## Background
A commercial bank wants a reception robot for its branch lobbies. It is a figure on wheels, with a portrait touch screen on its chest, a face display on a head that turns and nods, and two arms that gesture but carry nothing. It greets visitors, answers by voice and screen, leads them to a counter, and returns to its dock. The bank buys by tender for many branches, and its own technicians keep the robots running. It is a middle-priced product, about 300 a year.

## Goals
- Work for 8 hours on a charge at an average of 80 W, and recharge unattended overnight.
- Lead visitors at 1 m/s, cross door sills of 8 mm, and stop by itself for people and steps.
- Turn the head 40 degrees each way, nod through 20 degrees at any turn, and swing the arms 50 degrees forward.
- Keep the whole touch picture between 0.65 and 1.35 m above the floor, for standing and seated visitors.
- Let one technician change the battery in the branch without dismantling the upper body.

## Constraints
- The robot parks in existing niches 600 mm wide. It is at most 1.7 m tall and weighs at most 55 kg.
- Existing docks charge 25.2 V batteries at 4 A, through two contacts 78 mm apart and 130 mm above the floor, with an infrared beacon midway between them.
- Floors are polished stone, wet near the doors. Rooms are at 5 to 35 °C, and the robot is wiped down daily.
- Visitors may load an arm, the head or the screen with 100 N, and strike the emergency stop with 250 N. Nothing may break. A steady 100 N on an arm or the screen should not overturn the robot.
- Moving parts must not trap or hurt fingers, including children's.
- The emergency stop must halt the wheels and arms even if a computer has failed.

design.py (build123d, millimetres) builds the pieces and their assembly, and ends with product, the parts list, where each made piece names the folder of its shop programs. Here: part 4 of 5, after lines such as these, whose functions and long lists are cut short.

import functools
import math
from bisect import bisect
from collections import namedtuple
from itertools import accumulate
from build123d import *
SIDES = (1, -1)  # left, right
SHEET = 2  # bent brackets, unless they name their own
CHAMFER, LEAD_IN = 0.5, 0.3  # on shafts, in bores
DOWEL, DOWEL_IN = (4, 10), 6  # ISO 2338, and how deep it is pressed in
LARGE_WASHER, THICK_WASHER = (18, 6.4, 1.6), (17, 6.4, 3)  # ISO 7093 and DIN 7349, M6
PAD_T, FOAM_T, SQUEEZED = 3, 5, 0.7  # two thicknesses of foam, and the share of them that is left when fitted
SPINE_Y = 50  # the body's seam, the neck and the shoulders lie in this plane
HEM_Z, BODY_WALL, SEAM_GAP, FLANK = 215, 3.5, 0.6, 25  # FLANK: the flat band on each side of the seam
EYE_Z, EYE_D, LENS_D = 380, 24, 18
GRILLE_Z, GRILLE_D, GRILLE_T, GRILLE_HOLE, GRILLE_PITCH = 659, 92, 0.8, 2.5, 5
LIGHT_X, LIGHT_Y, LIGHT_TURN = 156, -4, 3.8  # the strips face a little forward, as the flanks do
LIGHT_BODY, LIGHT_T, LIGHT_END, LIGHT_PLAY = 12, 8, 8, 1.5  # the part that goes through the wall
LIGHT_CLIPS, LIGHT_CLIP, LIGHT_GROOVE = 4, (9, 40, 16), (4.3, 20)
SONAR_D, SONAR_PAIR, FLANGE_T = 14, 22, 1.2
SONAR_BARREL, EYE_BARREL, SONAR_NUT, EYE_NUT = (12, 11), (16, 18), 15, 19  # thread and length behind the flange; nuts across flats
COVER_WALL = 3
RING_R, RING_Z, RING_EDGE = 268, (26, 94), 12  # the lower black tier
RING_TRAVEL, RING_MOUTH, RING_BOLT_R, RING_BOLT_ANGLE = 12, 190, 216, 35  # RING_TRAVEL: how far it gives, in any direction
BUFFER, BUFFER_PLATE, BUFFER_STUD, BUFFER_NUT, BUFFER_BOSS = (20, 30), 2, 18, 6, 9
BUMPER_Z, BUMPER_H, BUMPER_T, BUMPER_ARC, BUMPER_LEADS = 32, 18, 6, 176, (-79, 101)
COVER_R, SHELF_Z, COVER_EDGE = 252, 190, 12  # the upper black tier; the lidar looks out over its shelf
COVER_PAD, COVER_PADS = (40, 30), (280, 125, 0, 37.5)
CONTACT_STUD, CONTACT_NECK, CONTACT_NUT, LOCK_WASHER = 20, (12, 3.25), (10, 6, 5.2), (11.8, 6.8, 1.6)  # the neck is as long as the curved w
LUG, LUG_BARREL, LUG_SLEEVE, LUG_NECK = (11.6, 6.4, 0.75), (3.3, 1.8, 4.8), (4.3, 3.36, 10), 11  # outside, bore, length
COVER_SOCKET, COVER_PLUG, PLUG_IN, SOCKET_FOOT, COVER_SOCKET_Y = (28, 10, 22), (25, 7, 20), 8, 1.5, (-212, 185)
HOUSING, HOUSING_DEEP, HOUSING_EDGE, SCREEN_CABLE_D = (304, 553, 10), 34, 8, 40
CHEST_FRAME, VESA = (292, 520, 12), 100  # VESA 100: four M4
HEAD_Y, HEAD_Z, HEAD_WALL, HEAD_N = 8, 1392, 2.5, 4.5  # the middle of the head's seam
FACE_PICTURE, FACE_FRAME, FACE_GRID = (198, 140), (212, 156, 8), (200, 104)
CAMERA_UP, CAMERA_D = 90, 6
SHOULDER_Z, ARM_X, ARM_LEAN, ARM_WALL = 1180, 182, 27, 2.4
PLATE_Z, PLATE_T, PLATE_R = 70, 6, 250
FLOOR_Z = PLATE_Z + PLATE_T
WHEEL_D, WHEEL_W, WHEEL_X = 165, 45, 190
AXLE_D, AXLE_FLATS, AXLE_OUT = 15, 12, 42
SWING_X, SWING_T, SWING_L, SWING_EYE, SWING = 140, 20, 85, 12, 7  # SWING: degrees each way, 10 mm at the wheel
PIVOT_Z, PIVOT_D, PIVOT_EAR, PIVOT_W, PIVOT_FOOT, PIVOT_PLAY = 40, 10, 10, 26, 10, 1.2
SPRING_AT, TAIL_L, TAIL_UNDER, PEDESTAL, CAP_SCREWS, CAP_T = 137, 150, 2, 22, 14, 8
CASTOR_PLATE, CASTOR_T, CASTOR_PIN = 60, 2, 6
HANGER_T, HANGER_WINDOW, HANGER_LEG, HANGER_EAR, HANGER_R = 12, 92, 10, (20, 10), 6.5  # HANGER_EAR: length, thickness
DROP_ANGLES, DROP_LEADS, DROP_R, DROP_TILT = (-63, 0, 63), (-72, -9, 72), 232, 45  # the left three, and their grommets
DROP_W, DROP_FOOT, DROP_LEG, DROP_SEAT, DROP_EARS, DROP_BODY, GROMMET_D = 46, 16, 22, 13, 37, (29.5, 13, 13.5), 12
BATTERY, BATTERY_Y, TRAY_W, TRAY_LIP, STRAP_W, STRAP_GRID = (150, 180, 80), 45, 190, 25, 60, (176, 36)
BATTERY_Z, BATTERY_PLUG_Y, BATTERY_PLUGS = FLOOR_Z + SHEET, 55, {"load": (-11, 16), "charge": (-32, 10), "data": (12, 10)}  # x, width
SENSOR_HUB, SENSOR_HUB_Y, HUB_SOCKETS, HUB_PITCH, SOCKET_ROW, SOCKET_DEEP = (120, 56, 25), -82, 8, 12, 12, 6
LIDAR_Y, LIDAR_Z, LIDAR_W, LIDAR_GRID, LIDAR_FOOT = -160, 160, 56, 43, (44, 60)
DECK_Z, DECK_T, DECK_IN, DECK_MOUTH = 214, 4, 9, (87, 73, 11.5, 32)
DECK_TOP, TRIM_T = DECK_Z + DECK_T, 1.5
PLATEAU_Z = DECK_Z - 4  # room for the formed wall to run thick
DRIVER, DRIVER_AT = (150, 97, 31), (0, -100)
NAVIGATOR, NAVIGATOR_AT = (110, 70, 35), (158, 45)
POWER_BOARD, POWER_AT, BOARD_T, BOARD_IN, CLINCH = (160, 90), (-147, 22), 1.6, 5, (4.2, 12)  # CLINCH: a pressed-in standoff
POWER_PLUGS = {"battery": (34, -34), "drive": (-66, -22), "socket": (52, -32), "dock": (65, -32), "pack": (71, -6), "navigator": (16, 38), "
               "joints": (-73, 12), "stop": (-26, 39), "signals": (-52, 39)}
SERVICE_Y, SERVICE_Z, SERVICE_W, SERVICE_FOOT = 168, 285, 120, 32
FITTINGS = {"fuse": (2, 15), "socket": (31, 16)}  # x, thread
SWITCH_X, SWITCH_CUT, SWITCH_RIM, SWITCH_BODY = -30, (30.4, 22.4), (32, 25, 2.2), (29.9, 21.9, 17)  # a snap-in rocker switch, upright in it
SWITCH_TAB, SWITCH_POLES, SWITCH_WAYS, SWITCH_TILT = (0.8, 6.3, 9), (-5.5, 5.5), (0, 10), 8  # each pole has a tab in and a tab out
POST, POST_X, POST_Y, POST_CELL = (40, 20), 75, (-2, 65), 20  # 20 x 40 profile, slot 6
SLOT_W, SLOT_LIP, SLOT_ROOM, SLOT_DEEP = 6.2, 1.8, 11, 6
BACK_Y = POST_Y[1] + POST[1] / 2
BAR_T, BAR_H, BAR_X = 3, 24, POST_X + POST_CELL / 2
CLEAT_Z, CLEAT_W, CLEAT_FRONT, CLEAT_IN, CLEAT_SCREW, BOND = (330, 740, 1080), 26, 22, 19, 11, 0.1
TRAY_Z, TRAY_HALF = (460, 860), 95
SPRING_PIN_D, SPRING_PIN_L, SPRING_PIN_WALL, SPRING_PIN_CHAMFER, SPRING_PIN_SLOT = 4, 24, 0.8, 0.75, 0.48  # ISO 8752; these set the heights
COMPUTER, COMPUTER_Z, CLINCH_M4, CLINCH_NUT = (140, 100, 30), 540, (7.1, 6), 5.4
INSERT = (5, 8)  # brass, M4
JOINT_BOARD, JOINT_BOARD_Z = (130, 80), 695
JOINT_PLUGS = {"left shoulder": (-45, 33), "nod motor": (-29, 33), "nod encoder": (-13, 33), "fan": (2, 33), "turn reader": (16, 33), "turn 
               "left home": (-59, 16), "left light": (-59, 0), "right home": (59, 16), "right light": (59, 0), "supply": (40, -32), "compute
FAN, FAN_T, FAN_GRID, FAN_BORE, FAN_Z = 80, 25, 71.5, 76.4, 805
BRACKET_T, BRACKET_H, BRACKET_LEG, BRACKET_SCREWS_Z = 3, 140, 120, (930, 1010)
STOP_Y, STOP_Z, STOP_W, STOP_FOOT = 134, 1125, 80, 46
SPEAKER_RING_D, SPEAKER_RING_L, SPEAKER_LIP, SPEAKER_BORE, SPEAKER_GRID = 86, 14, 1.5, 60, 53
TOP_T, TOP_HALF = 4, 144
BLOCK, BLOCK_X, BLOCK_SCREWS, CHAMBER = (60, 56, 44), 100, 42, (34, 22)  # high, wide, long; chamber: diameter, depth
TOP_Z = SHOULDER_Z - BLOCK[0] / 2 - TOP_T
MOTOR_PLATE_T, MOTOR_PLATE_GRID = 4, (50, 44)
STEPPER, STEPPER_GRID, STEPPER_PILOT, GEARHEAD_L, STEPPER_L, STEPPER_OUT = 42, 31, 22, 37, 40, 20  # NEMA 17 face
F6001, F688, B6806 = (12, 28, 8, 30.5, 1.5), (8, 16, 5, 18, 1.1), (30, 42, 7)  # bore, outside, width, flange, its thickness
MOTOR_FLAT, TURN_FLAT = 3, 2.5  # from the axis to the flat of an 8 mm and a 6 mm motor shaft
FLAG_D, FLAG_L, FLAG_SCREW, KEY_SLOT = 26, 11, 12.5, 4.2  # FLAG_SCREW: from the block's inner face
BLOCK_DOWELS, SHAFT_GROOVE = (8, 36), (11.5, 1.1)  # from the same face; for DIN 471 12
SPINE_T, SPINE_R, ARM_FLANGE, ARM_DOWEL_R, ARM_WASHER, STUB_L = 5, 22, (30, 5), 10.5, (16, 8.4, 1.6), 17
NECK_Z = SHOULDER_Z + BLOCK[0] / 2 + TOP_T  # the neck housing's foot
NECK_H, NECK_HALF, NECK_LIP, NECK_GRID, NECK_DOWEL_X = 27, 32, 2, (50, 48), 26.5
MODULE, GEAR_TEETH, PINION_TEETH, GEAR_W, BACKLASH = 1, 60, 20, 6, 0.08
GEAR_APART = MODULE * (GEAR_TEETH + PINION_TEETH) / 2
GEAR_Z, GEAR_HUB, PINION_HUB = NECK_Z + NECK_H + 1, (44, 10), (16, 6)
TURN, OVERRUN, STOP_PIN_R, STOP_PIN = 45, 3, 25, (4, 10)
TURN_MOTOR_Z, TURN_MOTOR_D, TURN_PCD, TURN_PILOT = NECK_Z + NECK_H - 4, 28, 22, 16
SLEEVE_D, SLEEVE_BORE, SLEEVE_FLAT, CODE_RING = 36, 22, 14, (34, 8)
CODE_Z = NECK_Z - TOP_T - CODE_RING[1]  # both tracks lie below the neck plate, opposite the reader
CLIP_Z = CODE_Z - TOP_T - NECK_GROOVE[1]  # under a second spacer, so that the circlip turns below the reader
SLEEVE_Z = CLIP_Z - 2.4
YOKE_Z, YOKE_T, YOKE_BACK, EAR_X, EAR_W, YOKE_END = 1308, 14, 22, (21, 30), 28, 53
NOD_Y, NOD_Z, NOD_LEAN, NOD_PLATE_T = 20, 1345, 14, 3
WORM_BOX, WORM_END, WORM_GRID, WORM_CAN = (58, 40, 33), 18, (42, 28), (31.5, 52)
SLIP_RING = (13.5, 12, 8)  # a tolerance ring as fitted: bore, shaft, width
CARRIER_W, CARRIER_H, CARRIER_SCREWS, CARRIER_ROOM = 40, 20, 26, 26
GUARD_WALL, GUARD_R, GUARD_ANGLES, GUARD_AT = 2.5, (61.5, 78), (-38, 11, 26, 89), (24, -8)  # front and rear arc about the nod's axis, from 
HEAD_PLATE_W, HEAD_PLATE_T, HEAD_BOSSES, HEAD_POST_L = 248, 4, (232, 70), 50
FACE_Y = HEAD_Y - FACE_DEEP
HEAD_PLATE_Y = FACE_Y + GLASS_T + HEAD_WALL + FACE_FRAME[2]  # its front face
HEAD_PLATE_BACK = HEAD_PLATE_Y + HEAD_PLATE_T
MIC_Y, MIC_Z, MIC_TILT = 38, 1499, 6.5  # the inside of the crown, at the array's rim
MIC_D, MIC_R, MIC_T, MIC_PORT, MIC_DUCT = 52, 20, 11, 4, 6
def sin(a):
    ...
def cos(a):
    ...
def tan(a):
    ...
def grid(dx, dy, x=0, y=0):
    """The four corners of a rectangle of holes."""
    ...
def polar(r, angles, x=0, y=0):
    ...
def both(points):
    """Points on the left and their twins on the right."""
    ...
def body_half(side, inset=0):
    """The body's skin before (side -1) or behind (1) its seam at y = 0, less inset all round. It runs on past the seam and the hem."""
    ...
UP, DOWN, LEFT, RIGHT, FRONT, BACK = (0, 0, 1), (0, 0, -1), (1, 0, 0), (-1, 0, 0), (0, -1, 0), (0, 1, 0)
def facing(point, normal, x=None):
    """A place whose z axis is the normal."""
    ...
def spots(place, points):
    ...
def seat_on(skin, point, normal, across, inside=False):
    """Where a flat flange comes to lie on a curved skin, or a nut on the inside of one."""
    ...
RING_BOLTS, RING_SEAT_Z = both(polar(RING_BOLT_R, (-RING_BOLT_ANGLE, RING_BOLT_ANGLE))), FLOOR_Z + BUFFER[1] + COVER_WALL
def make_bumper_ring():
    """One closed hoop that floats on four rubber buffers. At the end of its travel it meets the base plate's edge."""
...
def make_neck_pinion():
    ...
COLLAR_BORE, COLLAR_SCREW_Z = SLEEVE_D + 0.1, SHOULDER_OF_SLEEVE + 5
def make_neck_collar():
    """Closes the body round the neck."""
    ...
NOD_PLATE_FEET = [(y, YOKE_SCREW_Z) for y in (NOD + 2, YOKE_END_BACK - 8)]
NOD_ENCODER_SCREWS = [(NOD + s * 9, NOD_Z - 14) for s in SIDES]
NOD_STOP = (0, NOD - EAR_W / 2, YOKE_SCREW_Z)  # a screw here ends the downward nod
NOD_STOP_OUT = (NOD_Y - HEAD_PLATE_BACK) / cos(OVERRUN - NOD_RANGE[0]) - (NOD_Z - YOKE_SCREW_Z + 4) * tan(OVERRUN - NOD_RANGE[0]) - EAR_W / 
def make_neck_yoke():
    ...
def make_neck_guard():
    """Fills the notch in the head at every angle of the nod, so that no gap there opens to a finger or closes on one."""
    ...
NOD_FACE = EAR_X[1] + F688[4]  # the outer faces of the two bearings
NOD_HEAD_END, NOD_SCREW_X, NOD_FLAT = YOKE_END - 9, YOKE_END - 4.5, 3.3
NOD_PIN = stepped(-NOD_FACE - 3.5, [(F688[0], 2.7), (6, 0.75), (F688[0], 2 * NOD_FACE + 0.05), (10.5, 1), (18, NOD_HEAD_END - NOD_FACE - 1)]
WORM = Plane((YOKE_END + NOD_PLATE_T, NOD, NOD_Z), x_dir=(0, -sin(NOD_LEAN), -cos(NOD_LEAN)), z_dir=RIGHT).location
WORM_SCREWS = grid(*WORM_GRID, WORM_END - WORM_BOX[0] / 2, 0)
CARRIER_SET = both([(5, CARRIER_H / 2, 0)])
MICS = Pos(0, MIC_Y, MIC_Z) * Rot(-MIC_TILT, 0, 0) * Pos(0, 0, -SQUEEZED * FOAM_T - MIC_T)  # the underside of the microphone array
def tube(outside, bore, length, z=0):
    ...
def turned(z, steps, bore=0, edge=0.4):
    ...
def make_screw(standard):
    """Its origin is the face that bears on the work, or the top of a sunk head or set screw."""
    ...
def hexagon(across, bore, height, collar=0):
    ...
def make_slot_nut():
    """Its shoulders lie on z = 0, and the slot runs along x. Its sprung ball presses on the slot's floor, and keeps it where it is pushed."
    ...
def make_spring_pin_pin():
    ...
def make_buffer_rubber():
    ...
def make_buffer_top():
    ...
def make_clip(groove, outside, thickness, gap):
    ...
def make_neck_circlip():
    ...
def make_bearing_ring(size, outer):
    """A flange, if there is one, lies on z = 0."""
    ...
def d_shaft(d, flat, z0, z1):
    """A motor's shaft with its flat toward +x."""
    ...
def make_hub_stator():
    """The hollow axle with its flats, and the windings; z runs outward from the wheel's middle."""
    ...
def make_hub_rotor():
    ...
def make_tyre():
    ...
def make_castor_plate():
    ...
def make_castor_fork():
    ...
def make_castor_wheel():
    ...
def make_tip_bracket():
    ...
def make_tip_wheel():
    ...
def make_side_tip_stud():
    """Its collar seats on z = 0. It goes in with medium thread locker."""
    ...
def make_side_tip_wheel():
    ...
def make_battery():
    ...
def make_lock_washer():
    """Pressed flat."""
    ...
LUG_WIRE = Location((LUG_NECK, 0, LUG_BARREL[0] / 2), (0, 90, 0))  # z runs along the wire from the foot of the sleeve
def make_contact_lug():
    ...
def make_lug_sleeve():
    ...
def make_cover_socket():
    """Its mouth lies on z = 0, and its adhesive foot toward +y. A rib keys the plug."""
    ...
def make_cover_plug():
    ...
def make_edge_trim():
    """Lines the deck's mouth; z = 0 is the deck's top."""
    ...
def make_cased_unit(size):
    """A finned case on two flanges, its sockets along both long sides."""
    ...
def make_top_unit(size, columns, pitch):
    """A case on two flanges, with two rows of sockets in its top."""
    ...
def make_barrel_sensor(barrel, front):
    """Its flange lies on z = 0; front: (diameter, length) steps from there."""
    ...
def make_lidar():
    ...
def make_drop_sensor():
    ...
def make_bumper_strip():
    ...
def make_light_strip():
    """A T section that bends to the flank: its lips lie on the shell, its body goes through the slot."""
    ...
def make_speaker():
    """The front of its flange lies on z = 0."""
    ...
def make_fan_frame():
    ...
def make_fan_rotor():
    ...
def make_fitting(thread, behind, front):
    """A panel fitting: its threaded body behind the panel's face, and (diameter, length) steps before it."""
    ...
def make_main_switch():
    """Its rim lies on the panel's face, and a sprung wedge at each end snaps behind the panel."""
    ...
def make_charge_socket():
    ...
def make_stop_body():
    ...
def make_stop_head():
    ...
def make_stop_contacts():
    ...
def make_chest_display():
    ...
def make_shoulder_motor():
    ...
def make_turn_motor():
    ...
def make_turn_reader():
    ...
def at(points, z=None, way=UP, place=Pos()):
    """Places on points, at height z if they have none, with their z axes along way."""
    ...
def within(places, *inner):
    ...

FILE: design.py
@functools.cache
def places():
    """The places of every piece but the screws."""
    spine, swings = Pos(0, SPINE_Y, 0), at(both([(SWING_X, -SWING_L)]), PIVOT_Z)
    hubs = [facing((s * WHEEL_X, 0, WHEEL_D / 2), (s, 0, 0), UP) for s in SIDES]
    pins = [facing((s * (SWING_X + PIVOT_HALF), -SWING_L, PIVOT_Z), (-s, 0, 0), UP) for s in SIDES]
    castors, tip_castors = (within(at(points, PLATE_Z), Rot(0, 0, -90)) for points in (CASTORS, TIP_CASTORS))
    side_tips = within(HANGERS, *at(HANGER_STUDS, way=LEFT))
    shoulders = [Pos(s * BLOCK_X, SPINE_Y, SHOULDER_Z) * Rot(0, s * 90, 0) for s in SIDES]
    left, right = arms = [facing((s * ARM_X, SPINE_Y, SHOULDER_Z), RIGHT, (0, -sin(ARM_LEAN), -cos(ARM_LEAN))) for s in SIDES]
    shoulder_bearings = within(shoulders, Pos(0, 0, CHAMBER[1] - F6001[4]), Pos(0, 0, JOURNAL_END) * Rot(180, 0, 0))
    neck_bearings = [spine * Pos(0, 0, z) for z in (NECK_Z + NECK_H - NECK_LIP - B6806[2], NECK_Z)]
    spacers = neck_bearings[1] * Pos(0, 0, B6806[2])
    nod_bearings = [facing((s * NOD_FACE, NOD_Y, NOD_Z), (-s, 0, 0)) for s in SIDES]
    pinion, nod = spine * Pos(0, GEAR_APART, 0) * Rot(0, 0, 180 / PINION_TEETH), Pos(0, NOD_Y, NOD_Z) * Rot(0, 90, 0)
    face, stop = facing((0, FACE_Y, HEAD_Z), FRONT, LEFT), facing((0, STOP_Y, STOP_Z), BACK, RIGHT)
    speaker = spine * seat_on(body_half(-1), *on_front(0, GRILLE_Z), GRILLE_D) * Pos(0, 0, SPEAKER_LIP - SPEAKER_RING_L)
    fan, lights = TRAY_PLACE * Pos(0, FAN_Z, BAR_T), within([spine], *LIGHTS)
    fittings = {name: facing((x, SERVICE_Y, SERVICE_Z), BACK, RIGHT) for name, (x, _) in FITTINGS.items()}
    contacts, base_sonars, receiver = ([facing(*spot, UP) * Pos(0, 0, 0.1) for spot in row] for row in (CONTACTS, BASE_SONARS + REAR_SONARS, [DOCK_EYE]))  # the formed wall runs a little thick
    behind_cover = Pos(0, 0, -COVER_WALL - 0.26) * Rot(180, 0, 0)  # a flat washer or nut lies on its rim there
    contact_washers, battery = within(contacts, Pos(0, 0, -CONTACT_NECK[1]) * Rot(180, 0, 0)), Pos(0, BATTERY_Y, BATTERY_Z)
    lugs = within(contact_washers, Pos(0, 0, LARGE_WASHER[2] + CONTACT_NUT[2]))
    cover_plugs = [facing((0, y, roof - COVER_WALL - SOCKET_FOOT - COVER_SOCKET[1] / 2), (s, 0, 0), (0, s, 0)) for s, y, roof in zip(SIDES, COVER_SOCKET_Y, (SHELF_Z, PLATEAU_Z))]
    sensor_nuts = within(base_sonars + receiver, behind_cover) + [spine * seat_on(body_half(-1, BODY_WALL), *spot, SONAR_NUT / cos(30), True) for spot in column_sonars()]
    buffers, sunk_dowel = at(RING_BOLTS, FLOOR_Z), Pos(0, 0, DOWEL_IN - DOWEL[1])
    block_dowels = [facing((*pins[k], SHOULDER_Z - up * BLOCK[0] / 2), (0, 0, up)) * sunk_dowel for k in (0, 1) for pins, up in ((INNER_PINS, 1), (OUTER_PINS, 1), (INNER_PINS, -1))]
    post_pins = ([facing((s * POST_X, BACK_Y - POST[1] + SPRING_PIN_L, z), BACK, RIGHT) for z in CLEAT_Z for s in SIDES]
                 + [facing((s * (POST_X + SPRING_PIN_L), POST_Y[0], BRACKET_PIN_Z), (s, 0, 0), BACK) for s in SIDES])
    bar_screws = TRAY_SCREWS + both([(BAR_X, cleat_ears(level)[0][1]) for level in (0, 2)])
    bracket_screws = [facing(p, (math.copysign(1, p[0]), 0, 0), UP) for p in BRACKET_SCREWS]
    home = facing((0, -FLAG_D / 2 - 1, FLAG_SCREW), FRONT, LEFT)
    return {
        "Base plate": [Pos(0, 0, PLATE_Z)], "Castor plate": within(castors, Rot(0, 0, 45)), "Castor fork": castors, "Castor wheel": castors,
        "Tip bracket": tip_castors, "Tip wheel": tip_castors, "Cover socket": cover_plugs, "Cover plug": cover_plugs,
        "Side tip hanger": HANGERS, "Hanger dowel": within(within(HANGERS, *at(HANGER_DOWELS, 0, DOWN)), sunk_dowel), "Side tip stud": side_tips, "Side tip wheel": side_tips,
        "Drop bracket": DROPS, "Drop sensor": within(DROPS, DROP_FACE), "Cable grommet": at(DROP_HOLES, FLOOR_Z),
        "Pivot block": PIVOTS, "Pivot dowel": within(within(PIVOTS, *at(PIVOT_DOWELS, 0)), sunk_dowel),
        "Swing arm": swings, "Swing bush": within(swings, *[facing((s * SWING_T / 2, 0, 0), (s, 0, 0)) for s in SIDES]),
        "Axle cap": at(both([(SWING_X, 0)]), WHEEL_D / 2 + AXLE_FLATS / 2), "Hub stator": hubs, "Hub rotor": hubs, "Tyre": hubs,
        "Pivot pin": pins, "Pivot clip": within(pins, Pos(0, 0, 2 * PIVOT_HALF + 0.225)),
        "Spring cup": at(SPRING_CUPS, PLATE_Z), "Wheel spring": at(SPRING_CUPS, SPRING_Z), "Sensor hub": [Pos(0, SENSOR_HUB_Y, FLOOR_Z)],
        "Battery tray": [battery * Pos(0, 0, -SHEET)], "Battery": [battery], "Battery strap": [battery], "Battery pad": [battery * Pos(0, 0, BATTERY[2] - (1 - SQUEEZED) * PAD_T)],
        "Lidar bracket": [Pos()], "Lidar": [Pos(0, LIDAR_Y, LIDAR_Z)], "Deck pillar": at(PILLARS, FLOOR_Z), "Pillar washer": at(PILLARS, PLATE_Z, DOWN), "Deck washer": at(PILLARS, DECK_TOP),
        "Buffer foot": buffers, "Buffer rubber": buffers, "Buffer top": buffers, "Bumper ring": [Pos()], "Ring washer": at(RING_BOLTS, RING_SEAT_Z),
        "Bumper strip": [Pos(0, 0, BUMPER_Z) * Rot(0, 0, a - BUMPER_ARC / 2) for a in (-90, 90)],
        "Base cover": [Pos()], "Rear cover": [Pos()], "Cover cleat": COVER_CLEATS, "Cover insert": within(COVER_CLEATS, COVER_SEAT), "Cover pad": at(grid(*COVER_PADS), PLATEAU_Z),
        "Base sonar": base_sonars, "Dock receiver": receiver, "Sonar nut": sensor_nuts, "Charge contact": contacts,
        "Contact washer": contact_washers, "Contact nut": within(contact_washers, Pos(0, 0, LARGE_WASHER[2])), "Contact lug": lugs, "Lug sleeve": lugs,
        "Lock washer": within(lugs, Pos(0, 0, LUG[2])), "Lug nut": within(lugs, Pos(0, 0, LUG[2] + LOCK_WASHER[2])),
        "Deck": [Pos(0, 0, DECK_Z)], "Edge trim": [Pos(0, DECK_MOUTH[3], DECK_TOP)], "Column post": [Pos(x, y, DECK_TOP) * Rot(0, 0, 180 * (x < 0)) for x, y in POSTS], "Post pin": post_pins,
        "Wheel driver": [DRIVER_PLACE], "Navigation computer": [NAVIGATOR_PLACE],
        "Deck standoff": at(POWER_POSTS, DECK_Z), "Power board": [POWER_PLACE * Pos(0, 0, CLINCH[1] - DECK_T)], "Service panel": [Pos()],
        "Main switch": [facing((SWITCH_X, SERVICE_Y, SERVICE_Z), BACK, UP)], "Fuse holder": [fittings["fuse"]], "Charge socket": [fittings["socket"]],
        **{f"{name.title()} nut": [place * Pos(0, 0, -SHEET) * Rot(180, 0, 0)] for name, place in fittings.items()},
        "Slot nut": [TRAY_PLACE * Pos(*p, -SLOT_LIP) * Rot(0, 0, 90) for p in bar_screws] + within(bracket_screws, Pos(0, 0, -BRACKET_T - SLOT_LIP)),
        "Lower bar": [TRAY_PLACE], "Upper bar": [TRAY_PLACE], "Board tray": [TRAY_PLACE], "Tray standoff": at(JOINT_POSTS, 0, UP, TRAY_PLACE),
        "Computer standoff": at(COMPUTER_SCREWS, 0, UP, TRAY_PLACE), "Fan nut": at(FAN_SCREWS, 0, DOWN, TRAY_PLACE),
        "Computer": [TRAY_PLACE * Pos(0, COMPUTER_Z, CLINCH_M4[1])], "Joint board": [TRAY_PLACE * Pos(0, JOINT_BOARD_Z, CLINCH[1])], "Fan frame": [fan], "Fan rotor": [fan],
        "Screen bracket": [BRACKET], "Screen housing": [SCREEN * Rot(0, 180, 0)], "Chest display": [SCREEN], "Screen bezel": [SCREEN],
        "Front shell": [spine], "Rear shell": [spine], "Shell cleat": within([spine], *cleats()), "Cleat insert": within(within([spine], *cleats()), *CLEAT_INSERTS),
        "Column sonar": [spine * facing(*spot) for spot in column_sonars()], "Obstacle eye": [spine * seat_on(PANEL_FLOOR * body_half(-1), *eye(), EYE_D)],
        "Eye nut": [spine * seat_on(PANEL_FLOOR * body_half(-1, BODY_WALL), *eye(), EYE_NUT / cos(30), True)],
        "Light strip": lights, "Light clip": within(lights, *map(light_clip_place, range(LIGHT_CLIPS))),
        "Grille": [speaker * Pos(0, 0, SPEAKER_RING_L + GRILLE_T)], "Speaker ring": [speaker], "Speaker": [speaker],
        "Stop bracket": [Pos()], "Stop button body": [stop], "Stop button head": [stop], "Stop button contacts": [stop], "Stop button nut": [stop * Pos(0, 0, -SHEET) * Rot(180, 0, 0)],
        "Shoulder plate": [Pos(0, 0, TOP_Z)], "Shoulder block": shoulders, "Shoulder shaft": shoulders, "Flag collar": shoulders,
        "Motor plate": within(shoulders, Pos(0, 0, -MOTOR_PLATE_T)), "Shoulder motor": within(shoulders, Pos(0, 0, -MOTOR_PLATE_T)),
        "Shoulder motor shaft": within(shoulders, Pos(0, 0, -MOTOR_PLATE_T) * Rot(0, 0, 90)),
        "Shoulder bearing outer": shoulder_bearings, "Shoulder bearing inner": shoulder_bearings,
        "Home sensor": within(shoulders, home), "Sensor nut": within(shoulders, home * Pos(0, 0, BLOCK[1] / 2 - FLAG_D / 2 - 1)),
        "Block dowel": block_dowels, "Shaft circlip": within(shoulders, Pos(0, 0, GROOVE_AT + 0.1)), "Arm dowel": within(shoulders, Pos(0, ARM_DOWEL_R, SPINE_AT - ARM_FLANGE[1])),
        "Arm washer": within(shoulders, Pos(0, 0, SPINE_AT + SPINE_T)), "Arm nut": within(shoulders, Pos(0, 0, SPINE_AT + SPINE_T + ARM_WASHER[2])), "Arm spine": arms,
        **{f"{side} {part} {half}": [place] for side, place in (("Left", left), ("Right", right)) for part in ("upper arm", "forearm") for half in ("inner", "outer")},
        "Neck plate": [spine * Pos(0, 0, NECK_Z - TOP_T)], "Neck housing": [spine], "Neck sleeve": [spine], "Neck gear": [spine], "Neck collar": [spine], "Neck yoke": [spine],
        "Neck guard": [spine], "Neck dowel": within(at(NECK_DOWELS, NECK_Z, UP, spine), sunk_dowel),
        "Neck bearing outer": neck_bearings, "Neck bearing inner": neck_bearings, "Bearing spacer": [spacers], "Inner spacer": [spacers],
        "Code spacer": [spine * Pos(0, 0, z - TOP_T) for z in (NECK_Z, CODE_Z)], "Code ring": [spine * Pos(0, 0, CODE_Z)], "Neck circlip": [spine * Pos(0, 0, CLIP_Z + 0.1) * Rot(0, 0, 180)], "Turn reader": [spine * Pos(0, 0, NECK_Z - TOP_T)],
        "Stop pin": [spine * Pos(0, -STOP_PIN_R, GEAR_Z + GEAR_W - STOP_PIN[1])], "Neck pinion": [pinion],
        "Turn motor": [spine * Pos(0, GEAR_APART, TURN_MOTOR_Z)], "Turn motor shaft": [pinion * Pos(0, 0, TURN_MOTOR_Z)],
        "Nod bearing outer": nod_bearings, "Nod bearing inner": nod_bearings, "Nod pin": [nod], "Nod coupling": [nod], "Nod clip": [nod * Pos(0, 0, -NOD_FACE - 0.775)],
        "Tolerance ring": [nod * Pos(0, 0, NOD_HEAD_END - LEAD_IN - SLIP_RING[2])], "Nod stop nut": [spine * facing(NOD_STOP, FRONT)],
        "Nod magnet": [nod * Pos(0, 0, NOD_PIN[0][1] - 2.5)], "Nod encoder": [facing((-EAR_X[1], NOD_Y, NOD_Z), RIGHT, FRONT)],
        "Nod plate": [spine * Plane.YZ.offset(YOKE_END).location], "Nod motor": [spine * WORM], "Nod motor shaft": [facing((YOKE_END + NOD_PLATE_T, NOD_Y, NOD_Z), RIGHT, BACK)],
        "Head carrier": [Pos(0, NOD_Y, NOD_Z)], "Head plate": [Pos()], "Face display": [face], "Face window": [face],
        "Head standoff": at([(x, HEAD_PLATE_BACK, z) for x, z in grid(*FACE_GRID, 0, HEAD_Z)], way=BACK),
        "Microphone ring": [MICS], "Microphone gasket": [MICS * Pos(0, 0, z) for z in (-FOAM_T, MIC_T)],
        "Face camera": [facing((0, HEAD_Y - LEDGE, HEAD_Z + CAMERA_UP), FRONT, LEFT)],
        "Head front": [facing((0, HEAD_Y, HEAD_Z), FRONT, LEFT)], "Head back": [facing((0, HEAD_Y, HEAD_Z), BACK, LEFT)],
    }


@functools.cache
def screws():
    """Each screw's standard and places. Set screws, and all screws in the chassis, get medium thread locker."""
    where, spine = places(), Pos(0, SPINE_Y, 0)
    shoulders, nuts = where["Shoulder block"], where["Slot nut"]

    def upon(name, points, z, way=UP):
        return within(where[name], *at(points, z, way))

    def set_on(name, flat, z, length, way=BACK, aside=(0,)):
        """Set screws whose tips bear on a flat."""
        return within(where[name], *[facing(Vector(x, 0, z) + Vector(way) * (flat + length), way) for x in aside])

    ears = [p for level in range(len(CLEAT_Z)) for p in cleat_ears(level)]
    well = SPINE_T / 2 + 2
    return {
        "Castor screw": ("ISO7380 M6x8", at(CASTOR_SCREWS, PLATE_Z - CASTOR_T, DOWN)),
        "Hanger screw": ("ISO4762 M5x16", at(HANGER_SCREWS, PLATE_Z - HANGER_EAR[1], DOWN)),
        "Drop sensor screw": ("TAPPING 2.9x6.5", upon("Drop sensor", DROP_EAR_HOLES, 1.5)),
        "Drop bracket screw": ("ISO7380 M3x6", at(DROP_SCREWS, PLATE_Z - SHEET, DOWN)),
        "Pivot block screw": ("ISO4762 M5x16", at(PIVOT_SCREWS, FLOOR_Z)),
        "Axle cap screw": ("ISO4762 M6x20", upon("Axle cap", [(0, s * CAP_SCREWS) for s in SIDES], CAP_T)),
        "Spring seat screw": ("ISO7380 M8x10", at(SPRING_CUPS, SPRING_Z)),
        "Pillar screw": ("ISO4762 M6x16", within(where["Pillar washer"], Pos(0, 0, THICK_WASHER[2]))),
        "Strap screw": ("ISO4762 M4x10", at(STRAP_SCREWS, BATTERY_Z + SHEET)),
        "Sensor hub screw": ("ISO4762 M4x8", at(SENSOR_HUB_SCREWS, FLOOR_Z + SHEET)),
        "Lidar screw": ("ISO7380 M3x6", upon("Lidar", grid(LIDAR_GRID, LIDAR_GRID), -SHEET, DOWN)),
        "Lidar bracket screw": ("ISO7380 M4x6", at(LIDAR_FEET, PLATE_Z - SHEET, DOWN)),
        "Ring screw": ("ISO7380 M6x10", within(where["Ring washer"], Pos(0, 0, LARGE_WASHER[2]))),
        "Cover screw": ("ISO7380 M4x10", COVER_SCREWS),
        "Deck screw": ("ISO7380 M6x16", within(where["Deck washer"], Pos(0, 0, THICK_WASHER[2]))),
        "Post foot screw": ("ISO4762 M5x16", at(POST_SCREWS, DECK_Z, DOWN)),
        "Post top screw": ("ISO4762 M5x16", at(POST_SCREWS, TOP_Z + TOP_T)),
        "Deck unit screw": ("ISO4762 M4x6", at(DECK_SCREWS, DECK_TOP + SHEET)),
        "Power board screw": ("ISO7380 M3x6", upon("Power board", POWER_SCREWS, BOARD_T)),
        "Joint board screw": ("ISO7380 M3x6", upon("Joint board", JOINT_SCREWS, BOARD_T)),
        "Computer screw": ("ISO4762 M4x8", upon("Board tray", COMPUTER_SCREWS, CLINCH_M4[1] + SHEET)),
        "Fan screw": ("ISO7380 M4x30", upon("Board tray", FAN_SCREWS, BAR_T + FAN_T)),
        "Bar screw": ("ISO7380 M5x8", within(nuts[: -len(BRACKET_SCREWS)], Pos(0, 0, SLOT_LIP + BAR_T))),
        "Bracket screw": ("ISO7380 M5x8", within(nuts[-len(BRACKET_SCREWS) :], Pos(0, 0, SLOT_LIP + BRACKET_T))),
        "Screen screw": ("ISO4762 M4x12", upon("Screen bracket", grid(VESA, VESA), -BRACKET_T, DOWN)),
        "Cleat screw": ("ISO7380 M4x10", at([(x, BACK_Y + BAR_T, z) for x, z in ears], way=BACK)),
        "Shell screw": ("ISO7380 M4x12", [spine * facing(*spot) for spot in shell_screws()]),
        "Speaker screw": ("TAPPING 2.9x9.5", upon("Speaker", grid(SPEAKER_GRID, SPEAKER_GRID), -1.5, DOWN)),
        "Stop bracket screw": ("ISO7380 M4x6", at(STOP_FEET, TOP_Z + TOP_T + SHEET)),
        "Block foot screw": ("ISO4762 M5x12", at(BLOCK_FEET, TOP_Z, DOWN)),
        "Neck plate screw": ("ISO4762 M5x12", at(BLOCK_FEET, NECK_Z)),
        "Shoulder motor screw": ("ISO10642 M3x8", within(shoulders, *at(grid(STEPPER_GRID, STEPPER_GRID), 0))),
        "Motor plate screw": ("ISO4762 M4x12", upon("Motor plate", grid(*MOTOR_PLATE_GRID), 0, DOWN)),
        "Shoulder set screw": ("ISO4026 M4x10", set_on("Flag collar", MOTOR_FLAT, FLAG_SCREW, 10)),
        "Arm screw": ("TAPPING 2.9x19", [arm * p for arm, s in zip(where["Arm spine"], SIDES) for p in at(SPINE_SCREWS, s * well, (0, 0, s))]),
        "Neck housing screw": ("ISO4762 M4x12", upon("Neck plate", NECK_SCREWS, 0, DOWN)),
        "Reader screw": ("ISO7380 M3x12", upon("Turn reader", READER_SCREWS, -READER[2], DOWN)),
        "Turn motor screw": ("ISO10642 M3x8", upon("Neck housing", TURN_MOTOR_SCREWS, NECK_Z + NECK_H)),
        "Pinion set screw": ("ISO4026 M3x5", set_on("Neck pinion", TURN_FLAT, PINION_SCREW_Z, 5, LEFT)),
        "Gear set screw": ("ISO4026 M5x8", set_on("Neck gear", SLEEVE_FLAT, GEAR_SCREW_Z, 8)),
        "Collar set screw": ("ISO4026 M4x12", set_on("Neck collar", SLEEVE_D / 2, COLLAR_SCREW_Z, 12)),
        "Nod stop screw": ("ISO4762 M5x30", within(where["Nod stop nut"], Pos(0, 0, NOD_STOP_OUT - 5))),
        "Yoke set screw": ("ISO4026 M5x8", set_on("Neck yoke", SLEEVE_FLAT, YOKE_SCREW_Z, 8)),
        "Nod set screw": ("ISO4026 M4x6", set_on("Nod coupling", MOTOR_FLAT, NOD_SCREW_X, 6)),
        "Carrier set screw": ("ISO4026 M4x6", set_on("Head carrier", NOD_FLAT, 0, 6, aside=[p[0] for p in CARRIER_SET])),
        "Nod motor screw": ("ISO7380 M4x8", upon("Nod motor", WORM_SCREWS, NOD_PLATE_T)),
        "Nod plate screw": ("ISO7380 M4x10", upon("Nod plate", NOD_PLATE_FEET, NOD_PLATE_T)),
        "Encoder screw": ("ISO4762 M3x20", at([(-EAR_X[1] - 12, *p) for p in NOD_ENCODER_SCREWS], way=RIGHT, place=spine)),
        "Carrier screw": ("ISO7380 M4x12", at(both([(CARRIER_SCREWS / 2, HEAD_PLATE_Y, NOD_Z)]), way=FRONT)),
        "Guard screw": ("TAPPING 2.9x25", upon("Neck yoke", both([GUARD_AT]), YOKE_Z + YOKE_T)),
        "Face screw": ("TAPPING 2.9x12", at([(x, HEAD_PLATE_BACK, z) for x, z in grid(*HEAD_BOSSES, 0, HEAD_Z)], way=BACK)),
        "Head screw": ("ISO7380 M3x8", within(where["Head standoff"], Pos(0, 0, HEAD_POST_L + HEAD_WALL))),
    }


def placed(name, piece):
    return [place * piece for place in places()[name]]


def screwed(name):
    standard, where = screws()[name]
    return [place * make_screw(standard) for place in where]


# ================================================================ harness
def cable(d, *way, finish="black rubber"):
    """A cable through corners, each rounded to four diameters. A body's name among them holds for what follows."""
    body, corners = "frame", []
    for item in way:
        if isinstance(item, str):
            body = item
        else:
            corners.append((body, Vector(item)))
    legs = [b - a for (_, a), (_, b) in zip(corners, corners[1:])]
    heading = [leg.normalized() for leg in legs]
    wanted = [0, *(4 * d * tan(a.get_angle(b) / 2) for a, b in zip(heading, heading[1:])), 0]
    share = [min(1, (leg.length - 1) / max(a + b, 1)) for leg, a, b in zip(legs, wanted, wanted[1:])]
    through = [(*corners[0], heading[0])]
    for k, (body, corner) in enumerate(corners[1:-1], 1):
        back = wanted[k] * min(share[k - 1], share[k])
        through += [(body, corner - heading[k - 1] * back, heading[k - 1]), (body, corner + heading[k] * back, heading[k])] if back > 0.1 else [(body, corner, heading[k])]
    through.append((*corners[-1], heading[-1]))
    return {"d": d, "finish": finish, "through": [[body, [round(v, 2) for v in p], [round(v, 3) for v in t]] for body, p, t in through]}


def lead(place, point, way, length):
    """The end of a cable on a part, and its first corner, both from the part's own axes."""
    return spots(place, [point, Vector(point) + Vector(way) * length])

def harness():
    """The long runs are tied to plate, pillars, covers, posts and tray every 150 mm; the ties are left out"""
    where = places()

    def socket(name, size, k, side, length, aside=0, up=0):
        return lead(where[name][0], (20 * k - 30 + aside, side * (size[1] / 2 - 6), 12 + up), (0, side, 0), length)

    def power(name, length, aside=0, across=0):
        return lead(where["Power board"][0], (POWER_PLUGS[name][0] + aside, POWER_PLUGS[name][1] + across, BOARD_T), UP, length)

    def switch(way, pole, length):
        return lead(where["Main switch"][0], (SWITCH_WAYS[way], pole, -SWITCH_BODY[2] - SWITCH_TAB[2]), DOWN, length)

    def joint(name, length=26):
        return lead(where["Joint board"][0], (*JOINT_PLUGS[name], BOARD_T), UP, length)

    def risen(name, x, y, z=TRAY_Z[1] + 30):
        """From the joint board up behind the fan, and over the tray's edge into the column."""
        plug, corner = joint(name)
        return [plug, corner, (*corner[:2], z), (x, y, z)]

    def navigator(k, row, length):
        return lead(where["Navigation computer"][0], (20 * k - 30, row * SOCKET_ROW, NAVIGATOR[2] - SOCKET_DEEP), UP, length)

    def to_hub(s, k, row, length=46):
        """Into the sensor hub's kth socket from the middle, in its front (-1) or rear (1) row."""
        return lead(where["Sensor hub"][0], (s * (k + 0.5) * HUB_PITCH, row * SOCKET_ROW, SENSOR_HUB[2] - SOCKET_DEEP), UP, length)[::-1]

    def behind(sensor, length=20, barrel=SONAR_BARREL):
        return lead(sensor, (0, 0, -barrel[1]), DOWN, length)

    def from_battery(name, aside=0):
        """From its plug, which is reached from behind, to below the deck's mouth."""
        x, y = BATTERY_PLUGS[name][0] + aside, BATTERY_Y + BATTERY_PLUG_Y
        return [(x, y, top + 8), (x, y, top + 36), (x, 58, top + 36)]

    def from_bumper(k, *way):
        """A slack bight for the ring's travel, up through a drop sensor's grommet, and in under the ring's flange."""
        z, hole, grommet = BUMPER_Z + BUMPER_H / 2, BUMPER_LEADS[k], DROP_LEADS[0] + 180 * k
        corners = ((RING_R - 0.7, hole, z), (DROP_R + 4.3, hole, z), (DROP_R + 4.3, grommet, z), (DROP_R + 4.3, grommet, low), (RING_MOUTH - 2 * RING_TRAVEL, grommet - 4, low))
        return [*((*polar(r, [a])[0], h) for r, a, h in corners), *way]

    def to_cover_socket(k, lane, *way):
        """Across, and up into the back of the front (0) or rear (1) cover's socket."""
        back, corner = lead(where["Cover socket"][k], (3.4 * lane, 0, -COVER_SOCKET[2]), DOWN, COVER_SOCKET[2])
        return [*way, (*corner[:2], way[-1][2]), corner, back]

    def coiled(k, aside, quarters, pitch):
        """From a cover's plug through preformed turns, which pull out with the cover and take themselves up again."""
        turn = [(0, 95), (-50, 95), (-50, 45), (0, 45)]
        return spots(where["Cover plug"][k], [(aside, 0, COVER_PLUG[2] - PLUG_IN), *((aside + n * pitch / 4, *turn[n % 4]) for n in range(quarters))])

    top, low, red = BATTERY_Z + BATTERY[2], FLOOR_Z + 10, "red rubber"
    fuse, inlet = (where[name][0] for name in ("Fuse holder", "Charge socket"))
    cables = [
        cable(4, *from_battery("load", 4), (-7, 58, SERVICE_Z), *lead(fuse, (0, 0, -38), DOWN, 22)[::-1], finish=red),
        *[cable(4, *lead(fuse, (0, -6.5, -30 - pole / 2), FRONT, 34), (SWITCH_X + pole, 112, 244), *switch(0, pole, 30)[::-1], finish=red) for pole in SWITCH_POLES],
        *[cable(4, *switch(1, pole, 46 + pole / 2), (pole / 2 - 100, 96 - pole / 2, SERVICE_Z), *power("battery", 57, -3.6, -0.4 * pole)[::-1], finish=red) for pole in SWITCH_POLES],
        cable(4, *from_battery("load", -4), (-15, 58, 274), (-44, 86, 274), (-108, 86, 274), *power("battery", 46, 3.6)[::-1]),
        cable(5, *from_battery("charge"), (-32, 58, 262), (-46, 92, 262), *power("pack", 36)[::-1]),
        cable(3, *from_battery("data"), (12, 58, 301), (40, 44, 301), (115, 44, 301), *navigator(2, -1, 54)[::-1]),
        cable(5, *lead(inlet, (0, 0, -16), DOWN, 24), (31, 104, 305), (-20, 104, 305), *power("socket", 77)[::-1]),
        *[cable(3, *to_cover_socket(1, k - 3, *lead(lug * LUG_WIRE, (0, 0, LUG_SLEEVE[2]), UP, 26)), finish=(red, "black rubber")[k]) for k, lug in enumerate(where["Contact lug"])],
        cable(2, *to_cover_socket(1, -1, *behind(where["Dock receiver"][0]))),
        *[cable(2, *to_cover_socket(k >= len(BASE_SONARS), lane, *behind(sonar))) for k, (sonar, lane) in enumerate(zip(where["Base sonar"], (-0.5, 0.5, -1.5, -2.5, 2.5, 1.5, 0, 1, 3, 2)))],
        cable(6, *coiled(0, 0, 11, 12), (45, -94, 152), *to_hub(1, 0, -1, 57)),
        cable(6, *coiled(1, -4, 10, 16), (-138, 125, 152), (-138, -94, 152), *to_hub(-1, 0, -1, 57)),
        cable(5, *coiled(1, 4, 8, 16), (-48, 84, 198), (-34, 40, 198), (-34, 40, 258), (-152, 40, 258), (-152, 87, 258), *power("dock", 30)[::-1]),
        cable(6, *power("drive", 52), (-60, -41, 280), *socket("Wheel driver", DRIVER, 0, 1, 50)[::-1]),
        cable(4, *power("navigator", 66), (-105, 28, 294), (105, 28, 294), *navigator(0, 1, 47)[::-1]),
        cable(5, *power("signals", 78), (-115, 16, 306), (110, 16, 306), *navigator(1, 1, 59)[::-1]),
        cable(3, *socket("Wheel driver", DRIVER, 3, 1, 46), (30, -11.5, 275), (48, -32, 293), (140, -32, 293), *navigator(0, -1, 46)[::-1]),
        cable(4, *lead(where["Lidar"][0], (0, LIDAR_W / 2, 13), BACK, 154), (0, 22, 313), (120, 22, 313), *navigator(1, -1, 66)[::-1]),
        cable(4, *to_hub(-1, 0, 1, 72)[::-1], (24, 34, 167), (24, 34, 287), (115, 38, 287), *navigator(2, 1, 46)[::-1]),
        cable(3, *behind(where["Obstacle eye"][0], 30, EYE_BARREL), (120, -40, 330), (135, 40, 305), *navigator(3, 1, 56)[::-1]),
        cable(2.5, *from_bumper(0, (34, -112, 127), *to_hub(1, 1, -1, 32))),
        cable(2.5, *from_bumper(1, (-120, 138, 127), (-140, 118, 127), (-140, -112, 127), (-32, -112, 127), *to_hub(-1, 1, -1, 32))),
        cable(3, *to_hub(1, 0, 1, 92)[::-1], (37, 14, 187), (37, 14, 262), (37, -170, 262), *socket("Wheel driver", DRIVER, 3, -1, 28)[::-1]),
        cable(5, *navigator(3, -1, 50), (115, 96, 305), (30, 93, 390), *socket("Computer", COMPUTER, 0, -1, 70)[::-1]),
        cable(5, *power("computer", 46), (-120, 104, 300), (-30, 93, 390), *socket("Computer", COMPUTER, 3, -1, 70)[::-1]),
        cable(6, *power("joints", 58), (-132, 70, 286), (-110, 92, 310), (-82, 100, 440), (-82, 116, JOINT_BOARD_Z + JOINT_PLUGS["supply"][1]), *joint("supply", 27.4)[::-1]),
        cable(4, *power("stop", 56), (-150, 90, 290), (-118, 102, 320), (-96, 92, 440), (-96, 92, 980), *lead(where["Stop button contacts"][0], (5, -19, -33), FRONT, 50)[::-1]),
        cable(3, *socket("Computer", COMPUTER, 0, 1, 52), (30, 114.6, 642), *joint("computer")[::-1]),
        cable(6, *socket("Computer", COMPUTER, 1, -1, 70), (10, 30, 426), (10, 30, 880), *lead(SCREEN, (0, 0, COVER_WALL - HOUSING_DEEP), DOWN, 105)[::-1]),
        cable(3, *socket("Computer", COMPUTER, 2, -1, 60), (-10, -66, 436), *lead(where["Speaker"][0], (0, 0, -34), DOWN, 20)[::-1]),
        cable(3, *joint("fan", 20), (-2, 108.6, 745), *lead(where["Fan frame"][0], (2, -FAN / 2 + 0.2, 12), FRONT, 11)[::-1]),
        cable(6, *socket("Computer", COMPUTER, 2, 1, 58), (-10, 126, 664), (-10, 126, 900), (0, 46, 980), (0, 46, SLEEVE_Z), "neck", (0, 46, YOKE_Z + YOKE_T),
              "head", (0, 46, HEAD_Z + 8), (0, HEAD_PLATE_Y - 3, HEAD_Z + 8)),
        cable(3, *risen("nod motor", 5, 54), (5, 54, SLEEVE_Z), "neck", (5, 54, YOKE_Z + YOKE_T), (5, 54, 1410),
              *lead(where["Nod motor"][0], (WORM_END - WORM_BOX[0] - WORM_CAN[1], 0, -WORM_BOX[2] / 2), RIGHT, 28)[::-1]),
        cable(3, *risen("nod encoder", -5, 54, TRAY_Z[1] + 40), (-5, 54, SLEEVE_Z), "neck", (-5, 54, YOKE_Z + YOKE_T), (-5, 54, NOD_Z + 28), *lead(where["Nod encoder"][0], (0, 11, 10), BACK, 17)[::-1]),
        cable(3, *risen("turn reader", -12, 24), (-12, 24, TOP_Z + 12), (-6, -4, TOP_Z + 34), *lead(where["Turn reader"][0], (-6, -CODE_RING[0] / 2 - 0.6 - READER[1], -READER[2] / 2), FRONT, 14.4)[::-1]),
        cable(3, *risen("turn motor", -20, 81.5), *lead(where["Turn motor"][0], (0, -8.5, -71), DOWN, 60)[::-1]),
        cable(2.5, "head", *lead(where["Face camera"][0], (18, 0, -2.5), LEFT, 27), (45, -8, HEAD_Z + CAMERA_UP), (45, -8, HEAD_Z + 28), (45, HEAD_PLATE_Y - 3, HEAD_Z + 28)),
        cable(2.5, "head", *lead(where["Microphone ring"][0], (0, -MIC_D / 2, 4), FRONT, 14), (-45, -4, MIC_Z - 8), (-45, -4, HEAD_Z + 28), (-45, HEAD_PLATE_Y - 3, HEAD_Z + 28))]
    for s in SIDES:  # the sensors on the column and under the base plate have a lead each to the hub
        def own(name):
            return sorted((p for p in where[name] if s * p.position.X > 0), key=lambda p: p.position.Y)

        lanes = [[(58, -160, low), (58, -125, 141)], [(221, -99, low), (120, -106, low), (90, -102, 141)], [(84, 146, low), (132, 130, 137), (132, -66, 137)]]
        for k, sonar in enumerate(own("Column sonar")):
            cables.append(cable(2, *behind(sonar, 16), (s * 60, -50, 480), (s * (18 + 5 * k), 1, 400), (s * (18 + 5 * k), 1, 173), *to_hub(s, 1 + k, 1, 78)))
        for sensor, angle, lane, port in zip(own("Drop sensor"), DROP_LEADS, lanes, ((2, -1), (3, -1), (3, 1, 42))):
            x, y = polar(DROP_R + 0.5, [angle])[0]
            start = min(spots(sensor, both([(DROP_BODY[0] / 2, 0, 9)])), key=lambda p: math.dist(p[:2], (s * x, y)))
            cables.append(cable(2.5, start, *[(s * u, v, z) for u, v, z in [(x, y, start[2]), (x, y, low), *lane]], *to_hub(s, *port)))
    for k, (s, side) in enumerate(zip(SIDES, ("left", "right"))):
        axle, light = WHEEL_X - WHEEL_W / 2 - AXLE_OUT, joint(f"{side} light")
        cables += [cable(6, *socket("Wheel driver", DRIVER, 2 - k, 1, 66), (s * 10, 8.5, 180), (s * 100, 0, 180), f"{side} swing", (s * 100, 0, WHEEL_D / 2), (s * (axle + AXLE_OUT), 0, WHEEL_D / 2)),
                   cable(4, *risen(f"{side} shoulder", s * 30, SPINE_Y), (s * 30, SPINE_Y, SHOULDER_Z - STEPPER / 2)),
                   cable(3, *joint(f"{side} home"), (s * 107, 104, 800), (s * 107, -7, 900), *lead(where["Home sensor"][k], (0, 0, 30), UP, 13)[::-1]),
                   cable(3, *light, (s * 108, 104, light[0][2]), (s * 108, LIGHT_Y, light[0][2]), (s * (flank_x(light[0][2], LIGHT_Y - SPINE_Y) - LIGHT_T), LIGHT_Y, light[0][2]))]
    return cables


if __name__ == "__main__":
    sonar, dowel, insert = make_barrel_sensor(SONAR_BARREL, [(SONAR_D, FLANGE_T)]), turned(0, [DOWEL]), tube(INSERT[0], 4, INSERT[1], -INSERT[1])
    assembly = Compound(children=[
        *placed("Base plate", make_base_plate()),  # Base plate
        *placed("Castor plate", make_castor_plate()),  # Castor plate
        *placed("Castor fork", make_castor_fork()),  # Castor fork
        *placed("Castor wheel", make_castor_wheel()),  # Castor wheel
        *placed("Tip bracket", make_tip_bracket()),  # Tip bracket
        *placed("Tip wheel", make_tip_wheel()),  # Tip wheel
        *placed("Side tip hanger", make_side_tip_hanger()),  # Side tip hanger
        *placed("Hanger dowel", dowel),  # Hanger dowel
        *placed("Side tip stud", make_side_tip_stud()),  # Side tip stud
        *placed("Side tip wheel", make_side_tip_wheel()),  # Side tip wheel
        *placed("Drop bracket", make_drop_bracket()),  # Drop bracket
        *placed("Drop sensor", make_drop_sensor()),  # Drop sensor
        *placed("Cable grommet", turned(-PLATE_T - 1.5, [(GROMMET_D + 1.2, 1.5), (GROMMET_D, PLATE_T), (GROMMET_D + 3, 1.5)], GROMMET_D - 3)),  # Cable grommet
        *placed("Pivot block", make_pivot_block()),  # Pivot block
        *placed("Pivot dowel", dowel),  # Pivot dowel
        *placed("Swing arm", make_swing_arm()),  # Swing arm
        *placed("Swing bush", turned(-9, [(PIVOT_D + 2.05, 9), (18, 1)], PIVOT_D + 0.03)),  # Swing bush
        *placed("Axle cap", make_axle_cap()),  # Axle cap
        *placed("Hub stator", make_hub_stator()),  # Hub stator
        *placed("Hub rotor", make_hub_rotor()),  # Hub rotor
        *placed("Tyre", make_tyre()),  # Tyre
        *placed("Pivot pin", make_pivot_pin()),  # Pivot pin
        *placed("Pivot clip", make_clip(8, 16, 1, 5)),  # Pivot clip
        *placed("Spring cup", make_spring_cup()),  # Spring cup
        *placed("Wheel spring", make_wheel_spring()),  # Wheel spring
        *placed("Sensor hub", make_top_unit(SENSOR_HUB, HUB_SOCKETS, HUB_PITCH)),  # Sensor hub
        *placed("Battery tray", make_battery_tray()),  # Battery tray
        *placed("Battery", make_battery()),  # Battery
        *placed("Battery strap", make_battery_strap()),  # Battery strap
        *placed("Battery pad", make_battery_pad()),  # Battery pad
        *placed("Lidar bracket", make_lidar_bracket()),  # Lidar bracket
        *placed("Lidar", make_lidar()),  # Lidar
        *placed("Deck pillar", make_deck_pillar()),  # Deck pillar
        *placed("Pillar washer", tube(*THICK_WASHER)),  # Pillar washer
        *placed("Deck washer", tube(*THICK_WASHER)),  # Deck washer
        *placed("Buffer foot", turned(-BUFFER_STUD, [(6, BUFFER_STUD), (BUFFER[0] - 0.6, BUFFER_PLATE)])),  # Buffer foot
        *placed("Buffer rubber", make_buffer_rubber()),  # Buffer rubber
        *placed("Buffer top", make_buffer_top()),  # Buffer top
        *placed("Bumper ring", make_bumper_ring()),  # Bumper ring
        *placed("Ring washer", tube(*LARGE_WASHER)),  # Ring washer
        *placed("Bumper strip", make_bumper_strip()),  # Bumper strip
        *placed("Base cover", make_base_cover()),  # Base cover
        *placed("Rear cover", make_rear_cover()),  # Rear cover
        *placed("Cover cleat", make_cover_cleat()),  # Cover cleat
        *placed("Cover insert", insert),  # Cover insert
        *placed("Cover pad", make_cover_pad()),  # Cover pad
        *placed("Base sonar", sonar),  # Base sonar
        *placed("Dock receiver", sonar),  # Dock receiver
        *placed("Sonar nut", hexagon(SONAR_NUT, SONAR_BARREL[0], 3)),  # Sonar nut
        *placed("Charge contact", make_charge_contact()),  # Charge contact
        *placed("Contact washer", tube(*LARGE_WASHER)),  # Contact washer
        *placed("Contact nut", hexagon(*CONTACT_NUT)),  # Contact nut
        *placed("Contact lug", make_contact_lug()),  # Contact lug
        *placed("Lug sleeve", make_lug_sleeve()),  # Lug sleeve
        *placed("Lock washer", make_lock_washer()),  # Lock washer
        *placed("Lug nut", hexagon(*CONTACT_NUT)),  # Lug nut
        *placed("Cover socket", make_cover_socket()),  # Cover socket
        *placed("Cover plug", make_cover_plug()),  # Cover plug
        *placed("Deck", make_deck()),  # Deck
        *placed("Edge trim", make_edge_trim()),  # Edge trim
        *placed("Column post", make_column_post()),  # Column post
        *placed("Post pin", make_spring_pin_pin()),  # Post pin
        *placed("Wheel driver", make_cased_unit(DRIVER)),  # Wheel driver
        *placed("Navigation computer", make_top_unit(NAVIGATOR, 4, 20)),  # Navigation computer
        *placed("Deck standoff", tube(CLINCH[0], 3, CLINCH[1])),  # Deck standoff
        *placed("Power board", make_power_board()),  # Power board
        *placed("Service panel", make_service_panel()),  # Service panel
        *placed("Main switch", make_main_switch()),  # Main switch
        *placed("Fuse holder", make_fitting(FITTINGS["fuse"][1], 38, [(19, 3), (14, 9)])),  # Fuse holder
        *placed("Charge socket", make_charge_socket()),  # Charge socket
        *placed("Fuse nut", hexagon(19, FITTINGS["fuse"][1], 3)),  # Fuse nut
        *placed("Socket nut", hexagon(19, FITTINGS["socket"][1], 3)),  # Socket nut
        *placed("Slot nut", make_slot_nut()),  # Slot nut
        *placed("Lower bar", make_lower_bar()),  # Lower bar
        *placed("Upper bar", make_upper_bar()),  # Upper bar
        *placed("Board tray", make_board_tray()),  # Board tray
        *placed("Tray standoff", tube(CLINCH[0], 3, CLINCH[1])),  # Tray standoff
        *placed("Computer standoff", tube(CLINCH_M4[0], 4, CLINCH_M4[1])),  # Computer standoff
        *placed("Fan nut", turned(-0.9, [(CLINCH_NUT, 0.9), (7.9, 2)], 4, 0.001)),  # Fan nut
        *placed("Computer", make_cased_unit(COMPUTER)),  # Computer
        *placed("Joint board", make_joint_board()),  # Joint board
        *placed("Fan frame", make_fan_frame()),  # Fan frame
        *placed("Fan rotor", make_fan_rotor()),  # Fan rotor
        *placed("Screen bracket", make_screen_bracket()),  # Screen bracket
        *placed("Screen housing", make_screen_housing()),  # Screen housing
        *placed("Chest display", make_chest_display()),  # Chest display
        *placed("Screen bezel", make_screen_bezel()),  # Screen bezel
        *placed("Front shell", make_front_shell()),  # Front shell
        *placed("Rear shell", make_rear_shell()),  # Rear shell
        *placed("Shell cleat", make_shell_cleat()),  # Shell cleat
        *placed("Cleat insert", insert),  # Cleat insert
        *placed("Column sonar", sonar),  # Column sonar
        *placed("Obstacle eye", make_barrel_sensor(EYE_BARREL, [(EYE_D, FLANGE_T), (LENS_D, FLANGE_T)])),  # Obstacle eye
        *placed("Eye nut", hexagon(EYE_NUT, EYE_BARREL[0], 3)),  # Eye nut
        *placed("Light strip", make_light_strip()),  # Light strip
        *placed("Light clip", make_light_clip()),  # Light clip
        *placed("Grille", make_grille()),  # Grille
        *placed("Speaker ring", make_speaker_ring()),  # Speaker ring
        *placed("Speaker", make_speaker()),  # Speaker
        *placed("Stop bracket", make_stop_bracket()),  # Stop bracket
        *placed("Stop button body", make_stop_body()),  # Stop button body
        *placed("Stop button head", make_stop_head()),  # Stop button head
        *placed("Stop button contacts", make_stop_contacts()),  # Stop button contacts
        *placed("Stop button nut", tube(29, 22, 6)),  # Stop button nut
        *placed("Shoulder plate", make_shoulder_plate()),  # Shoulder plate
        *placed("Shoulder block", make_shoulder_block()),  # Shoulder block
        *placed("Block dowel", dowel),  # Block dowel
        *placed("Shoulder shaft", make_shoulder_shaft()),  # Shoulder shaft
        *placed("Flag collar", make_flag_collar()),  # Flag collar
        *placed("Motor plate", make_motor_plate()),  # Motor plate
        *placed("Shoulder motor", make_shoulder_motor()),  # Shoulder motor
        *placed("Shoulder motor shaft", d_shaft(8, MOTOR_FLAT, -14, STEPPER_OUT)),  # Shoulder motor shaft
        *placed("Shoulder bearing outer", make_bearing_ring(F6001, True)),  # Shoulder bearing outer
        *placed("Shoulder bearing inner", make_bearing_ring(F6001, False)),  # Shoulder bearing inner
        *placed("Home sensor", turned(0, [(8, 30)])),  # Home sensor
        *placed("Sensor nut", hexagon(13, 8, 4)),  # Sensor nut
        *placed("Shaft circlip", make_clip(SHAFT_GROOVE[0], 15.5, 1, 2)),  # Shaft circlip
        *placed("Arm dowel", dowel),  # Arm dowel
        *placed("Arm washer", tube(*ARM_WASHER)),  # Arm washer
        *placed("Arm nut", hexagon(13, 8, 6.8, 2.4)),  # Arm nut
        *placed("Arm spine", make_arm_spine()),  # Arm spine
        *placed("Left upper arm inner", make_left_upper_arm_inner()),  # Left upper arm inner
        *placed("Left upper arm outer", make_left_upper_arm_outer()),  # Left upper arm outer
        *placed("Left forearm inner", make_left_forearm_inner()),  # Left forearm inner
        *placed("Left forearm outer", make_left_forearm_outer()),  # Left forearm outer
        *placed("Right upper arm inner", make_right_upper_arm_inner()),  # Right upper arm inner
        *placed("Right upper arm outer", make_right_upper_arm_outer()),  # Right upper arm outer
        *placed("Right forearm inner", make_right_forearm_inner()),  # Right forearm inner
        *placed("Right forearm outer", make_right_forearm_outer()),  # Right forearm outer
        *placed("Neck plate", make_neck_plate()),  # Neck plate
        *placed("Neck housing", make_neck_housing()),  # Neck housing
        *placed("Neck dowel", dowel),  # Neck dowel
        *placed("Neck sleeve", make_neck_sleeve()),  # Neck sleeve
        *placed("Neck gear", make_neck_gear()),  # Neck gear
        *placed("Neck collar", make_neck_collar()),  # Neck collar
        *placed("Neck yoke", make_neck_yoke()),  # Neck yoke
        *placed("Neck guard", make_neck_guard()),  # Neck guard
        *placed("Neck bearing outer", make_bearing_ring(B6806, True)),  # Neck bearing outer
        *placed("Neck bearing inner", make_bearing_ring(B6806, False)),  # Neck bearing inner
        *placed("Bearing spacer", make_bearing_spacer()),  # Bearing spacer
        *placed("Inner spacer", make_inner_spacer()),  # Inner spacer
        *placed("Code spacer", make_code_spacer()),  # Code spacer
        *placed("Code ring", tube(CODE_RING[0], SLIDE_BORE, CODE_RING[1])),  # Code ring
        *placed("Neck circlip", make_neck_circlip()),  # Neck circlip
        *placed("Turn reader", make_turn_reader()),  # Turn reader
        *placed("Stop pin", turned(0, [STOP_PIN], edge=0.3)),  # Stop pin
        *placed("Neck pinion", make_neck_pinion()),  # Neck pinion
        *placed("Turn motor", make_turn_motor()),  # Turn motor
